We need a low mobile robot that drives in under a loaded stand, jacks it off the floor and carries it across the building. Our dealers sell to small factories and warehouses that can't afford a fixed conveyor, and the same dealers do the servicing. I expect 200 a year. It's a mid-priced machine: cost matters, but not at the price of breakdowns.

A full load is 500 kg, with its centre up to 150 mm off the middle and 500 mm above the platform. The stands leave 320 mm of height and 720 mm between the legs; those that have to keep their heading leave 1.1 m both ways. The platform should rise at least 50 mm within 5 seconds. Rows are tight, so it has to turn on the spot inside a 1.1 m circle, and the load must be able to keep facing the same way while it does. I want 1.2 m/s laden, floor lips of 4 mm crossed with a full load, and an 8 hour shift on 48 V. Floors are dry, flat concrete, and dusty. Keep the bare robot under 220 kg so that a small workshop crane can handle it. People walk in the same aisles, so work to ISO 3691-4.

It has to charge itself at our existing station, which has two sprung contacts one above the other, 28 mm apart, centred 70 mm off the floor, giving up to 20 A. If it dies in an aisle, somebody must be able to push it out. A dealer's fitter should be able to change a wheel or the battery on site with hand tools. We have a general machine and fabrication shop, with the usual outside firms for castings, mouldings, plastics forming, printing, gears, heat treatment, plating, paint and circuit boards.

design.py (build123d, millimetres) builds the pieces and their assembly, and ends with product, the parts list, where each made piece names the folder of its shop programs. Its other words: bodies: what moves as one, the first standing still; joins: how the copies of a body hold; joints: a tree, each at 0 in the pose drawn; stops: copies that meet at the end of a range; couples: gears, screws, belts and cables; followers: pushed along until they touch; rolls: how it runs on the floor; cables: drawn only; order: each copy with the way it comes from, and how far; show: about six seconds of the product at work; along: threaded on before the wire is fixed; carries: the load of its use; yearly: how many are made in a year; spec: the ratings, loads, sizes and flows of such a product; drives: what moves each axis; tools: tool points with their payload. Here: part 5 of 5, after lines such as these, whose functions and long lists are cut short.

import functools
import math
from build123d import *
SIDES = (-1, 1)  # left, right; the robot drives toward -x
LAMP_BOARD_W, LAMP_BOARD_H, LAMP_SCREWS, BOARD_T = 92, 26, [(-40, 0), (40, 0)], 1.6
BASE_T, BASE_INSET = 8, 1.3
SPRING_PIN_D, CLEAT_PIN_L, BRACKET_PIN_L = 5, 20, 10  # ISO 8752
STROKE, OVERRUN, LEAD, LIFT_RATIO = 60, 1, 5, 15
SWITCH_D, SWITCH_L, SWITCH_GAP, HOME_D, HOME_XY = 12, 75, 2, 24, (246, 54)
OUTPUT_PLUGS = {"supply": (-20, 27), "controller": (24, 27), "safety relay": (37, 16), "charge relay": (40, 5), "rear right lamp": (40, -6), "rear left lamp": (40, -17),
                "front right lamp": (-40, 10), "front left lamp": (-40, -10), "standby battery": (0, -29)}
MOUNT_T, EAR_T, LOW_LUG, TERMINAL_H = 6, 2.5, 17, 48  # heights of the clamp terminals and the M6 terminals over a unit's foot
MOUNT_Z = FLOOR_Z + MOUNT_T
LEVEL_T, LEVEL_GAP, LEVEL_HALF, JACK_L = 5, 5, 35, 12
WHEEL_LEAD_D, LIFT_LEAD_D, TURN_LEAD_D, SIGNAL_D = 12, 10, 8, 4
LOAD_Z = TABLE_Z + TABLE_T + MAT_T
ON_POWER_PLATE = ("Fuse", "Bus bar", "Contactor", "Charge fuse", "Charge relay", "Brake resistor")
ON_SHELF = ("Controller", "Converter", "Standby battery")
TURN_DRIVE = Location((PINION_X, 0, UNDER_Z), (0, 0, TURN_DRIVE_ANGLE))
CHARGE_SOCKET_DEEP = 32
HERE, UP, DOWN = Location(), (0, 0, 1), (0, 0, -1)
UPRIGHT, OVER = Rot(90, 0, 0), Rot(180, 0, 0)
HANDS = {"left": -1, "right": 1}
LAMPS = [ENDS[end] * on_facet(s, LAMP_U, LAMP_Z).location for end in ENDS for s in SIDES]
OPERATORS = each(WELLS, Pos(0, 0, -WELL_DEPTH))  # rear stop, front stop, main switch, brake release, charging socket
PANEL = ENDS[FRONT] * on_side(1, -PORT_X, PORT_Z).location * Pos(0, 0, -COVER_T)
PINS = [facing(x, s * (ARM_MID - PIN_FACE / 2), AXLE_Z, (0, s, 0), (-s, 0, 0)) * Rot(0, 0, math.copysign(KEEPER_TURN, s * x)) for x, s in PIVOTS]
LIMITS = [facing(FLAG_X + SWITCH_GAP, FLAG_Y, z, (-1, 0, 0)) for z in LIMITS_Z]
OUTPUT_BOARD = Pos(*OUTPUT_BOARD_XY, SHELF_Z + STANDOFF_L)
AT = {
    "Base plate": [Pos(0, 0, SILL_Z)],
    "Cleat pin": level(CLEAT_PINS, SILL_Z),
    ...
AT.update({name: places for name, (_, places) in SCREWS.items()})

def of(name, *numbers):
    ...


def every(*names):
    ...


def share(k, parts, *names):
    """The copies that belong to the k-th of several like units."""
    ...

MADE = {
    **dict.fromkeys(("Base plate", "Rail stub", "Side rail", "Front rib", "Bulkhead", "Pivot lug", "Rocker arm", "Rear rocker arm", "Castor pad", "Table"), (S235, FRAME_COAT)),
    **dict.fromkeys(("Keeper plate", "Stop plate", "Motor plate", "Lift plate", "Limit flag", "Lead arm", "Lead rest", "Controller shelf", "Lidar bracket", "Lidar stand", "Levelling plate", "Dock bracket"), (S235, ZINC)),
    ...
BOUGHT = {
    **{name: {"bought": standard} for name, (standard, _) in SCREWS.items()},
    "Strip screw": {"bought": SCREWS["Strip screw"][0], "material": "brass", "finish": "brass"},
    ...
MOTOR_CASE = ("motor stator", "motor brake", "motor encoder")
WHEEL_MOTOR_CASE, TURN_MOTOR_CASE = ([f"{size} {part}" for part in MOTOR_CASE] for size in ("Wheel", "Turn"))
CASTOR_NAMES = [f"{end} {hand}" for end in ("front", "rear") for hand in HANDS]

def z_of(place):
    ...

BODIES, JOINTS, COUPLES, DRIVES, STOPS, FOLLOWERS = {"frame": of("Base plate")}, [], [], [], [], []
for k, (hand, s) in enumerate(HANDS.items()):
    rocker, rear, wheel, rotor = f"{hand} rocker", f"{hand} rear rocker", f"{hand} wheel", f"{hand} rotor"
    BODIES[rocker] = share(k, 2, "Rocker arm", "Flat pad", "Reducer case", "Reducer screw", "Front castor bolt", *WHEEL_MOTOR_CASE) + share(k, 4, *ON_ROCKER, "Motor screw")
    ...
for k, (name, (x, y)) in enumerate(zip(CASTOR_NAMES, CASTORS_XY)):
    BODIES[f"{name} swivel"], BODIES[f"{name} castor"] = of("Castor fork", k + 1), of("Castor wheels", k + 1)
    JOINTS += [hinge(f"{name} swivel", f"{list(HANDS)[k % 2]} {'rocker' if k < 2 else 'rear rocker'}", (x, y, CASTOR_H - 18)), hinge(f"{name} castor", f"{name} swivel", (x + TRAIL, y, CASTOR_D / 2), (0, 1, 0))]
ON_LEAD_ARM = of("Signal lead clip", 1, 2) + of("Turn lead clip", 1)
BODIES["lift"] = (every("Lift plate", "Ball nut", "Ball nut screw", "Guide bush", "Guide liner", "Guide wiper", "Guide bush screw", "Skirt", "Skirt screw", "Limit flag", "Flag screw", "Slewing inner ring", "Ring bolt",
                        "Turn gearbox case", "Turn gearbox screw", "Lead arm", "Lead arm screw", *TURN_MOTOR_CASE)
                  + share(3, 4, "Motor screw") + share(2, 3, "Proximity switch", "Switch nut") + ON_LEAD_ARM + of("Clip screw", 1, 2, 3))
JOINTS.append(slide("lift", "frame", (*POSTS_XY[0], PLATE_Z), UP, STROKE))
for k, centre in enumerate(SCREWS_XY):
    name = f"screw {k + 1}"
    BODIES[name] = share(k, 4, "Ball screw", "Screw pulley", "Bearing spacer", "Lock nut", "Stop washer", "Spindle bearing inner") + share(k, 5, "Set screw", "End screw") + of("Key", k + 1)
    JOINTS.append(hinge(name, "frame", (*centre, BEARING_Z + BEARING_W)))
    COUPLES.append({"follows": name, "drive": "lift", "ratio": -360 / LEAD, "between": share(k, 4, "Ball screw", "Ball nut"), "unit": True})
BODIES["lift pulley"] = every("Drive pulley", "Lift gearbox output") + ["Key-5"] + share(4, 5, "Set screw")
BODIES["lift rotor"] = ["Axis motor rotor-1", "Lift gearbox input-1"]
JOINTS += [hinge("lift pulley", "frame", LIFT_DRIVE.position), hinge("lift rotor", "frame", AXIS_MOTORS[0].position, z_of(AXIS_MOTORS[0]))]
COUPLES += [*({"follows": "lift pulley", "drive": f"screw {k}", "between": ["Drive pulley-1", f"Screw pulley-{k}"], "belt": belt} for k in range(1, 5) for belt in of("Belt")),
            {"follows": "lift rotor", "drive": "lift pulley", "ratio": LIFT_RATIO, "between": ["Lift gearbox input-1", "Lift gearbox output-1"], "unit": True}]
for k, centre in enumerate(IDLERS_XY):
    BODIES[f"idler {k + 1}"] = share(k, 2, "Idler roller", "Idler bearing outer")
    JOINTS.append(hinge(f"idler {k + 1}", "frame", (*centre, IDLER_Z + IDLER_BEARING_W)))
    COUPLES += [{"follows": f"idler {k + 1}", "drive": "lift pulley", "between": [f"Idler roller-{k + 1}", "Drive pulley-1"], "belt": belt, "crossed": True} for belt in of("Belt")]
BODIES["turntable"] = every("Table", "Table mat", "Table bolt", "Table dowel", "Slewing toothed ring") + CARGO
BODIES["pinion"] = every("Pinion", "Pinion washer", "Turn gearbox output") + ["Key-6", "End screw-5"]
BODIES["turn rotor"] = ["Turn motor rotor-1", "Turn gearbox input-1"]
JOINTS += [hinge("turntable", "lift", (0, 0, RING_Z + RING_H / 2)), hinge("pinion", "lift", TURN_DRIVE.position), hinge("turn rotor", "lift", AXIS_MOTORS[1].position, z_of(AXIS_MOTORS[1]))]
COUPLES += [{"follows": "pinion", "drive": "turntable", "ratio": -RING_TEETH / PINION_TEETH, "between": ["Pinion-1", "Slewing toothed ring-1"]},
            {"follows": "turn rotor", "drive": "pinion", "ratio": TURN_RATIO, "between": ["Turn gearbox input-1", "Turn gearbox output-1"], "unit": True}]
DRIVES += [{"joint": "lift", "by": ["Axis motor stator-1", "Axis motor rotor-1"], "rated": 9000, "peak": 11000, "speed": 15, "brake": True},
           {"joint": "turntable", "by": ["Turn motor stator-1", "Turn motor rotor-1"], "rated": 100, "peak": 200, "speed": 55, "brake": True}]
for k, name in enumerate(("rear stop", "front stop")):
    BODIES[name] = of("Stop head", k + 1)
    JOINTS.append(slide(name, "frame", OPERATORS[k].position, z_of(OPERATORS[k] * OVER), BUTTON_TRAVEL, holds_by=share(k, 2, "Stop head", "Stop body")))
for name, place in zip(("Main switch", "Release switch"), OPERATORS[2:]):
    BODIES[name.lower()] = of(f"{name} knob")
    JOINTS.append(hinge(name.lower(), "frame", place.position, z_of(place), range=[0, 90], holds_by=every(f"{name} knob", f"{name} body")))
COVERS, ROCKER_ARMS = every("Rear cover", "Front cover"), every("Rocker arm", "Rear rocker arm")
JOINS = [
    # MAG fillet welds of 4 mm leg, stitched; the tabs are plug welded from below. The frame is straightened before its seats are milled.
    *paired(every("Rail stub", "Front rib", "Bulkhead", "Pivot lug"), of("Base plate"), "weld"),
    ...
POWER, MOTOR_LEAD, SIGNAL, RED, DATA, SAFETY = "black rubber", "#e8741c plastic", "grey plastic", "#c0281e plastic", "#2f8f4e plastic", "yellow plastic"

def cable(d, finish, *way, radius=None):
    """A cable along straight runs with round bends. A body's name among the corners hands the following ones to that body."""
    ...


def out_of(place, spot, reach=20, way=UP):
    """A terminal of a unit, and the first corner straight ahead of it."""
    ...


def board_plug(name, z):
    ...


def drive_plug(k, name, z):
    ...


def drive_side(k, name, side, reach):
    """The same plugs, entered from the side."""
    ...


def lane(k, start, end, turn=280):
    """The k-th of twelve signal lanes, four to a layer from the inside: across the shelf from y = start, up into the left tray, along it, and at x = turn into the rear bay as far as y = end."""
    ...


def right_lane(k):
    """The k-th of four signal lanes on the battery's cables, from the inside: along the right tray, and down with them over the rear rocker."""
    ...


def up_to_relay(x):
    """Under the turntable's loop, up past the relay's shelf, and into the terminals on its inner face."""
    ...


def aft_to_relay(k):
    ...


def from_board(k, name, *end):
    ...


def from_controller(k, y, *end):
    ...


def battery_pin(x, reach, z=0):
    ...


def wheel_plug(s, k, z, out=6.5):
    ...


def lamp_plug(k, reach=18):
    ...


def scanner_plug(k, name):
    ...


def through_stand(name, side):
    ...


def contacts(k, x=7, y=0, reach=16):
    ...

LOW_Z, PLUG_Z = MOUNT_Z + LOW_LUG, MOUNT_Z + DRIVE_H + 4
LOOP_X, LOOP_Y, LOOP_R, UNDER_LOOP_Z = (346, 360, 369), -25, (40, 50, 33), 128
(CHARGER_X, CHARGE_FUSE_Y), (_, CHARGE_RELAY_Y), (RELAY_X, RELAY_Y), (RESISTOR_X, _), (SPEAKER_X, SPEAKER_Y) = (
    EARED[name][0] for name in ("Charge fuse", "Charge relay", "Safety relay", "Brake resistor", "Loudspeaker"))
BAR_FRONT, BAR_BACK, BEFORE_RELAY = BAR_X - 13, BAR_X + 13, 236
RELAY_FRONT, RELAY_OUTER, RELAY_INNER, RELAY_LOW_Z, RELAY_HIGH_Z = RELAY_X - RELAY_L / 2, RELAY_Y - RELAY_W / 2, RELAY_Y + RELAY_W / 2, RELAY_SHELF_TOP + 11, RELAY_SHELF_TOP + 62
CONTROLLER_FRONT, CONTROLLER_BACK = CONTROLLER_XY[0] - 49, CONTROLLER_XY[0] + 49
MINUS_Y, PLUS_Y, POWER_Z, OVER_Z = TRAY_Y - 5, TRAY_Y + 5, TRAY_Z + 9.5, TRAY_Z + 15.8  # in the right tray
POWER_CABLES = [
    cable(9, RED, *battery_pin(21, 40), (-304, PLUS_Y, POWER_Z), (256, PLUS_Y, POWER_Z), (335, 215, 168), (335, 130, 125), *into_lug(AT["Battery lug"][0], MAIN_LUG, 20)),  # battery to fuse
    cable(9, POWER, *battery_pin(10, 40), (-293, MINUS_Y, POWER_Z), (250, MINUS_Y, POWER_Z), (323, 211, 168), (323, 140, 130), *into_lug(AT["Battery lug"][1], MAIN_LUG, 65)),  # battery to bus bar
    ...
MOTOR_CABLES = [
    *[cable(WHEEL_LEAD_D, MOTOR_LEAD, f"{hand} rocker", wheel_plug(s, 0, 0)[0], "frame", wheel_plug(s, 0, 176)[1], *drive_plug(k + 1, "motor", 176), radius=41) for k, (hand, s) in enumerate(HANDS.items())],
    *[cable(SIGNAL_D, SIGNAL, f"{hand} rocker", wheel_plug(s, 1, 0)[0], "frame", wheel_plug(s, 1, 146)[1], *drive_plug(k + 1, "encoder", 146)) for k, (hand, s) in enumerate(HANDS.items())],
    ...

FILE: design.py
STOP_CABLES = [
    cable(4, SAFETY, *from_board(1, "safety relay", RELAY_OUTER)),  # its supply
    cable(4, SAFETY, *contacts(0), (376, -136, 125), (357, RELAY_INNER + 16, 155), *up_to_relay(357)[1:]),  # rear stop
    cable(4, SAFETY, *contacts(1, -4), (-375, 139, 140), (-325, 210, 185), *right_lane(2), *up_to_relay(339)),  # front stop
    cable(4, SAFETY, *out_of(OPERATORS[4], (0, 5, -CHARGE_SOCKET_DEEP), 24, DOWN), (-262, 255, OVER_Z + 4), *right_lane(0), *up_to_relay(333)),  # the charging socket's pilot
    *[cable(4, SAFETY, *scanner_plug(0, name), (x, -130, RELAY_HIGH_Z), (x, RELAY_INNER, RELAY_HIGH_Z)) for name, x in (("safety", 350), ("fields", 358))],
    cable(4, SAFETY, *through_stand("safety", -1), (-412, -108, 111), (-388, -150, 111), (-388, -150, 168), (-330, -182, 168), *lane(2, -190, RELAY_OUTER)),
    cable(4, SAFETY, *through_stand("fields", 1), (-414, 112, 111), (-387, 166, 111), (-387, 166, 168), (-332, 218, 190), *right_lane(3), *up_to_relay(345)),
    cable(4, SAFETY, *contacts(3, 7, 0, 22), (-368, -141, 140), (-300, -204, 175), *lane(11, -204, RELAY_OUTER)),  # release switch
    *[cable(SIGNAL_D, SAFETY, f"{hand} rocker", wheel_plug(s, 1, z, 1)[0], "frame", wheel_plug(s, 1, z, 1)[1], (32, y, z), (115, y - 8, PLUG_Z), *aft_to_relay(k))
      for (hand, s), k, y, z in zip(HANDS.items(), (1, 0), (-118, -124), (150, 156))],  # wheel speeds
    cable(4, SAFETY, *drive_side(0, "enable", -1, 0)[1:], *aft_to_relay(3)),  # quick stop, torque enable and the brakes' 24 V
    cable(4, SAFETY, *out_of(AT["Contactor"][0], (-20, -24, TERMINAL_H - 13), 14, (0, -1, 0)), (310, -70, UNDER_LOOP_Z), *up_to_relay(320)),  # contactor coil
    cable(4, SIGNAL, *contacts(2, -7), (372, 120, UNDER_LOOP_Z), *up_to_relay(351)),  # reset
]
SIGNAL_CABLES = [
    cable(4, DATA, *from_controller(0, 0, RELAY_OUTER)),  # CAN
    cable(4, DATA, *drive_side(0, "bus in", -1, 26)[::-1], *aft_to_relay(2)),
    *[cable(4, DATA, *drive_plug(k, "bus out", 133)[::-1], *drive_plug(k + 1, "bus in", 133)) for k in range(3)],
    cable(4, SIGNAL, *from_board(5, "charge relay", -188, BEFORE_RELAY), (234, -180, 124), (270, -125, 118), (CHARGER_X, CHARGE_RELAY_Y, 110), (CHARGER_X, CHARGE_RELAY_Y, MOUNT_Z + 40)),
    cable(4, SIGNAL, *from_board(6, "rear right lamp", -180, BEFORE_RELAY), (280, -128, 218), (350, -90, 236), (372, 120, 244), *lamp_plug(1)[::-1]),
    cable(4, SIGNAL, *from_board(7, "rear left lamp", -267), (374, -267, 204), *lamp_plug(0)[::-1]),
    cable(4, SIGNAL, *board_plug("front right lamp", 232), (-395, 120, 232), *lamp_plug(2)[::-1]),
    cable(4, SIGNAL, *board_plug("front left lamp", 212), (-390, -150, 212), *lamp_plug(3)[::-1]),
    cable(3, SIGNAL, *battery_pin(-24, 20, -5), (-226, 150, 182), (-226, -200, 180), *out_of(AT["Meter"][0], (0, 0, -18), 30, DOWN)[::-1]),
    cable(4, SIGNAL, *out_of(OUTPUT_BOARD, (*OUTPUT_PLUGS["controller"], BOARD_T + 2.5), 31, (0, 1, 0))),  # supply and signals to the controller
    cable(4, SIGNAL, *battery_pin(-18, 22, 5), (-265, 152, 195), (-265, 96, 195), (CONTROLLER_BACK, 96, 195)),  # battery data
    cable(4, SIGNAL, *battery_pin(-8, 40, 5), (-274, 252, OVER_Z + 4), *right_lane(1)[:-1], (348, 160, 138), (371, 146, 120), *contacts(2)[::-1]),  # main switch
    cable(4, DATA, *from_controller(10, 30, -180, BEFORE_RELAY), (285, -122, 240), *scanner_plug(0, "network")[::-1]),
    cable(4, DATA, *through_stand("network", 1), (-408, 108, 111), (-389, 148, 111), (-389, 148, 190), (-406, 120, 190), (-406, 96, 190), (CONTROLLER_FRONT, 96, 190)),
    cable(3, SIGNAL, *from_controller(8, 58, -176, BEFORE_RELAY), (229, -168, 134), (295, -100, 132), *out_of(LIMITS[0], (0, 0, -SWITCH_L), 14, DOWN)[::-1]),
    cable(3, SIGNAL, *from_controller(9, 44, -174, BEFORE_RELAY), *out_of(LIMITS[1], (0, 0, -SWITCH_L), 20, DOWN)[::-1]),
    cable(3, SIGNAL, *from_controller(4, 14, 0, BEFORE_RELAY)[:-1], (222, -258, 198), *[(SPEAKER_X, SPEAKER_Y - out, z) for out, z in ((37, 120), (37, 52), (15, 52))]),  # loudspeaker
    *[cable(4, SIGNAL, *out_of(AT[name][0], (0, 0, -26), 30, DOWN), (x + 40, -205, z), (x, -125, z), (x, y, z), (x, y, 204), (CONTROLLER_FRONT, y, 204))
      for name, x, y, z in (("Network socket", -412, 36, 246), ("USB socket", -404, 24, 238))],
    *[cable(2, POWER, *out_of(antenna, (0, 12, -2), 8, DOWN), (-60, s * 300, 235), (-300, s * 250, 252), (-418, s * 110, 254), (-418, y, 254), (-418, y, 204), (CONTROLLER_FRONT, y, 204))
      for antenna, s, y in zip(AT["Antenna"], SIDES, (50, 90))],
]
CABLES = POWER_CABLES + MOTOR_CABLES + STOP_CABLES + SIGNAL_CABLES


def put(what, way=UP, travel=300):
    return {"put": what, "from": list(way), "travel": travel}


def along(what, travel=150, back=False):
    """Steps that bring copies in along their own axes, as screws go."""
    ways = {}
    for copy in what:
        name, number = copy.rsplit("-", 1)
        ways.setdefault(tuple(z_of(AT[name][int(number) - 1] * (OVER if back else HERE))), []).append(copy)
    return [put(group, way, travel) for way, group in ways.items()]


def screwed(*names):
    return along(every(*names), 300)


def group(name, first, *steps):
    return {"group": name, "steps": [{"put": first}, *steps]}


def castor_steps(k):
    """The nuts are laid under the plate, those over the wheels from the side."""
    nuts = share(k, 4, "Castor nut")
    return [put(share(k, 4, "Castor plate", "Castor fork", "Castor wheels"), DOWN, 120), put(nuts[:2], DOWN, 120), put(nuts[2:], (1, 0, 0), 40)]


def pivot_steps(k, name, bolts, pad, *drive):
    """A rocker is welded, dressed on the bench, lowered between its lugs and pinned."""
    mine, keeper = functools.partial(share, k, 4), Plane(PINS[k])
    return [group(f"{name} arm", [ROCKER_ARMS[k]], put(mine("Castor pad"), DOWN, 100)),
            group(f"{name} rocker", [f"@{name} arm"], *along(mine("Pivot bush")), *along(pad), *drive, *castor_steps(k), *along(bolts)),
            put([f"@{name} rocker"]), *along(mine("Pivot pin")), {"put": mine("Keeper plate"), "path": [list(keeper.y_dir * -5), list(keeper.z_dir * 20), [0, 0, 200]]}, *along(mine("Keeper screw"))]


def rocker_steps(k, hand):
    mine, out, inward = functools.partial(share, k, 2), (0, HANDS[hand], 0), (0, -HANDS[hand], 0)
    return [*pivot_steps(k, hand, mine("Front castor bolt"), mine("Flat pad"), put(mine("Reducer case", "Reducer input", "Reducer output"), inward, 100), *along(mine("Reducer screw")),
                         put(mine("Wheel motor rotor", *WHEEL_MOTOR_CASE), inward, 100), *along(share(k, 4, "Motor screw"), 200)),
            *pivot_steps(k + 2, f"{hand} rear", mine("Rear castor bolt"), mine("Crowned pad")),
            group(f"{hand} wheel", mine("Wheel hub"), {"put": mine("Wheel tread"), "in_place": "poured"}),  # injected round the hub
            put([f"@{hand} wheel"], out, 100), *along(mine("Wheel bolt")), put(mine("Side rail"), out, 50), *along(mine("Rail screw"))]


def guide_steps(k):
    mine = functools.partial(share, k, 4)
    return [group(f"guide {k + 1}", mine("Guide bush"), *[put([liner], UP, 60) for liner in mine("Guide liner")], put(mine("Guide wiper"), DOWN, 20)), put([f"@guide {k + 1}"])]


def scanner_steps(k, bracket, *path):
    mine = functools.partial(share, k, 2)
    return [put(of(bracket)), *along(share(k + 1, 3, "Bracket screw"), 300),
            group(f"lidar {k + 1}", mine("Levelling plate"), *along(mine("Lidar"), 40), *along(mine("Lidar screw"), 40), *along(mine("Jack screw"))),
            {"put": [f"@lidar {k + 1}"], "path": list(path)}, *along(mine("Clamp screw"), 300)]


def column_steps(k):
    mine, name = functools.partial(share, k, 4), f"column {k + 1}"
    bearings = [of("Spindle bearing inner", n) + of("Spindle bearing outer", n) for n in (2 * k + 1, 2 * k + 2)]
    upper, lower = mine("Bearing spacer")
    return [group(f"spindle {k + 1}", mine("Ball screw", "Ball nut"), *along(of("Key", k + 1), 50), put(mine("Screw pulley"), DOWN, 80), *along(share(k, 5, "Set screw"), 50), put([upper], DOWN, 60)),
            group(name, mine("Screw pedestal"), *[put(bearing, UP, 50) for bearing in bearings], put(mine("Circlip"), UP, 30), put([f"@spindle {k + 1}"], UP, 60),
                  put([lower], DOWN, 100), put(mine("Lock nut"), DOWN, 100)),
            put([f"@{name}"])]


def gearmotor_steps(k, axis, motor):
    return group(f"{axis.lower()} gearmotor", every(*(f"{axis} gearbox {part}" for part in ("case", "input", "output"))),
                 *along(every(*(f"{motor} {part}" for part in ("motor rotor", *MOTOR_CASE))), 80, True), *along(share(k + 2, 4, "Motor screw"), 160), *along(of("Key", k + 5), 50))


def operator_steps(body, head, nut, contacts):
    """The body goes through its hole from outside; nut and contacts follow from inside."""
    return [*along(body + head, 60), *along(nut, 60), *along(contacts, 60, True)]


def cover_steps(k, end, switch):
    """Each lamp's lens enters its opening, and so locates the reflector."""
    mine, inward = functools.partial(share, k, 2), (2 * k - 1, 0, 0)
    lamps = [step for n in (2 * k + 1, 2 * k + 2) for step in (
        group(f"lamp {n}", of("Lamp reflector", n), put(of("Lamp lens", n), z_of(LAMPS[n - 1]), 30), *along(of("Lamp board", n), 30, True), *along(share(n - 1, 4, "Lamp screw"), 30)),
        put([f"@lamp {n}"], z_of(LAMPS[n - 1] * OVER), 100))]
    return [put(every(f"{end} left funnel", f"{end} right funnel"), inward), *lamps, put(share(k, 4, "Cleat") + mine("Nose cleat"), DOWN, 50),
            *along(of("Button well", *((1, 3), (2, 4, 5))[k]), 100, True), *operator_steps(*(mine(f"Stop {part}") for part in ("body", "head", "nut", "contacts"))),
            *operator_steps(*(of(f"{switch} switch {part}") for part in ("body", "knob", "nut", "contacts")))]


# Everything is screwed to the frame from above or from the side
ORDER = [
    group("frame", of("Base plate"), put(every("Front rib", "Bulkhead")), put(of("Pivot lug")), put(of("Rail stub"))), {"put": ["@frame"]},
    put(of("Buffer", 1, 2) + every("Cleat pin", "Bracket pin", "Loudspeaker")), *screwed("Pillar foot screw"), {"put": of("Edge trim"), "in_place": "wound"},
    *along(of("Lift lead clip") + of("Signal lead clip", 5), 30), *along(of("Clip screw", 7, 8)),
    *[step for k, hand in enumerate(HANDS) for step in rocker_steps(k, hand)],
    put(every("Deck post", "Motor pillar", "Battery post", "Tray post")),
    *[step for k in (1, 2) for step in (group(f"stop {k}", of("Stop plate", k), put(of("Buffer", k + 2), DOWN, 30)), put([f"@stop {k}"]))], *screwed("Stop plate screw"),
    put(every("Drive plate", "Power plate")), *screwed("Plate screw"), put(every("Servo drive", *ON_POWER_PLATE)), put(of("Unit screw")[:-4]),
    put(of("Power link")), put(every("Battery lug", "Charge lug")), *screwed("Terminal screw"), put(of("Relay shelf")), *along(of("Shelf screw", 5, 6, 7)),
    put(every("Safety relay", "Lead rest")), put(of("Unit screw")[-4:]), put(of("Signal lead clip", 3, 4) + of("Turn lead clip", 2)), *along(of("Clip screw", 4, 5, 6)),
    put(of("Guide post")), *screwed("Column foot screw"), *[step for k in range(4) for step in column_steps(k)], *screwed("Pedestal screw"),
    gearmotor_steps(0, "Lift", "Axis"),

    *[group(f"idler {k + 1}", of("Idler roller", k + 1), *[put(of("Idler bearing inner", n) + of("Idler bearing outer", n), DOWN, 40) for n in (2 * k + 2, 2 * k + 1)]) for k in range(2)],
    group("lift drive", of("Motor plate"), put(["@lift gearmotor"], DOWN, 60), *screwed("Lift gearbox screw"), put(of("Drive pulley"), UP, 50), *along(share(4, 5, "Set screw"), 120),
          put(of("Idler spacer"), UP, 50), put(["@idler 1"], UP, 50), put(["@idler 2"], UP, 50), put(of("Idler stud"), UP, 50), *screwed("Idler bolt")),
    put(["@lift drive"]), *screwed("Motor plate screw"),
    {"put": of("Belt"), "in_place": "wound"},  # endless: both are laid over the screws' tops and worked over the flanges with the idlers slack
    put(of("Cable tray")), *screwed("Cable tray screw"), {"put": of("Cable tie"), "in_place": "tied"},
    put(of("Proximity switch", 1, 2), (1, 0, 0)), *along(of("Switch nut", 1, 2, 3, 4), 60),
    put(of("Battery tray")), *screwed("Battery tray screw"),
    group("shelf", of("Controller shelf"), put(of("Board standoff"), DOWN, 30), put(every("Output board", *ON_SHELF), UP, 60), *screwed("Controller screw", "Board screw")),
    put(["@shelf"]), *along(of("Shelf screw", 1, 2, 3, 4)),
    gearmotor_steps(1, "Turn", "Turn"), group("lead arm", of("Lead arm"), put(ON_LEAD_ARM, UP, 30), *along(of("Clip screw", 1, 2, 3))),
    group("lift", of("Lift plate"), put(of("Limit flag"), DOWN, 100), *screwed("Flag screw"), put(["Proximity switch-3"], UP, 100), *along(of("Switch nut", 5, 6), 100),
          put(["@turn gearmotor"], DOWN, 120), *screwed("Turn gearbox screw"), put(["@lead arm"], Plane(TURN_DRIVE).x_dir, 60), *screwed("Lead arm screw"),
          put(of("Pinion"), UP, 60), put(of("Pinion washer"), UP, 40), *along(["End screw-5"], 50),
          put(every("Slewing inner ring", "Slewing toothed ring"), UP, 80), *screwed("Ring bolt"),
          put(of("Skirt"), UP, 100), *along(of("Skirt screw"), 30)),
    *[step for k in range(4) for step in guide_steps(k)], put(["@lift"]), *screwed("Ball nut screw", "Guide bush screw"), put(of("Stop washer")), *along(of("End screw", 1, 2, 3, 4)),
    put(of("Table dowel")), put(of("Table")), *screwed("Table bolt"), put(of("Table mat")),
    put(of("Battery"), (-1, 0, 0)), *screwed("Battery screw"), *along(of("Battery plug"), 40),
    group("dock bracket", of("Dock bracket"), *along(of("Dock nut"), 20)), put(["@dock bracket"]), *along(share(0, 3, "Bracket screw"), 300),
    *scanner_steps(0, "Lidar bracket", [0, 0, 300]), *scanner_steps(1, "Lidar stand", [0, 0, LEVEL_GAP], [-200, 0, 0]),
    group("rear end", COVERS[:1], *cover_steps(0, "Rear", "Main")), {"put": ["@rear end"], "path": [[0, 0, CLEAT_PIN_L - BASE_T + 2], [300, 0, 0]]},
    group("dock", of("Charging block"), *along(of("Contact strip"), 30), *along(of("Contact post"), 30, True), *along(of("Strip screw"), 50),
          *along(every("Terminal ring", "Terminal sleeve"), 30), *along(of("Strip nut"), 30)),
    put(["@dock"], (1, 0, 0), 50), *screwed("Dock screw"),
    group("service panel", of("Service panel"), *along(every("Network socket", "USB socket"), 30, True), *along(of("Socket screw"), 30), *along(of("Meter"), 30)),
    group("front end", COVERS[1:], *cover_steps(1, "Front", "Release"), *along(of("Charge socket"), 60), *along(of("Charge socket nut"), 60), put(["@service panel"], z_of(PANEL * OVER), 100)),
    put(["@front end"]), *screwed("Cleat screw"),
    group("shell", of("Shell"), put(of("Deck well"), DOWN, 30), put(of("Deck rib"), DOWN), *along(of("Side window"), 50, True), *along(of("Antenna"), 50, True), put(share(1, 2, "Cleat"), DOWN, 50),
          *along(of("Seam tab"), 50, True)),
    put(["@shell"]), *screwed("Deck screw"),
    *[put(share(k, 2, "Catalogue cover", "Catalogue pages")) for k in range(2)], put(of("Pallet")), put(of("Carton")),
]

product = {
    "name": "Jacking mobile robot",
    "yearly": 200,
    "pieces": {**{name: {"folder": name.lower().replace(" ", "_"), "material": material, "finish": finish} for name, (material, finish) in MADE.items()}, **BOUGHT},
    "bodies": BODIES, "joins": JOINS, "joints": JOINTS, "stops": STOPS, "couples": COUPLES, "followers": FOLLOWERS, "drives": DRIVES, "cables": CABLES, "order": ORDER,
    "rolls": {"along": [-1, 0, 0], "wheels": [[f"{hand} wheel", f"Wheel tread-{k + 1}"] for k, hand in enumerate(HANDS)] + [[f"{name} castor", f"Castor wheels-{k + 1}"] for k, name in enumerate(CASTOR_NAMES)]},
    "tools": [{"on": "Table-1", "at": [0, 0, LOAD_Z], "payload_kg": 500}],
    "carries": [{"on": ["Table mat-1"], "newtons": 4900}],
    "show": [{"light": True, "seconds": 0.3}, {"move": {"lift": STROKE}, "seconds": 1.3}, {"move": {"roll": 400}, "seconds": 1.4}, {"move": {"turntable": 90}, "seconds": 1.7}, {"move": {"lift": 0}, "seconds": 1.3}],
    "spec": {"grams": 170000, "volts": 48, "run_hours": 8},
}
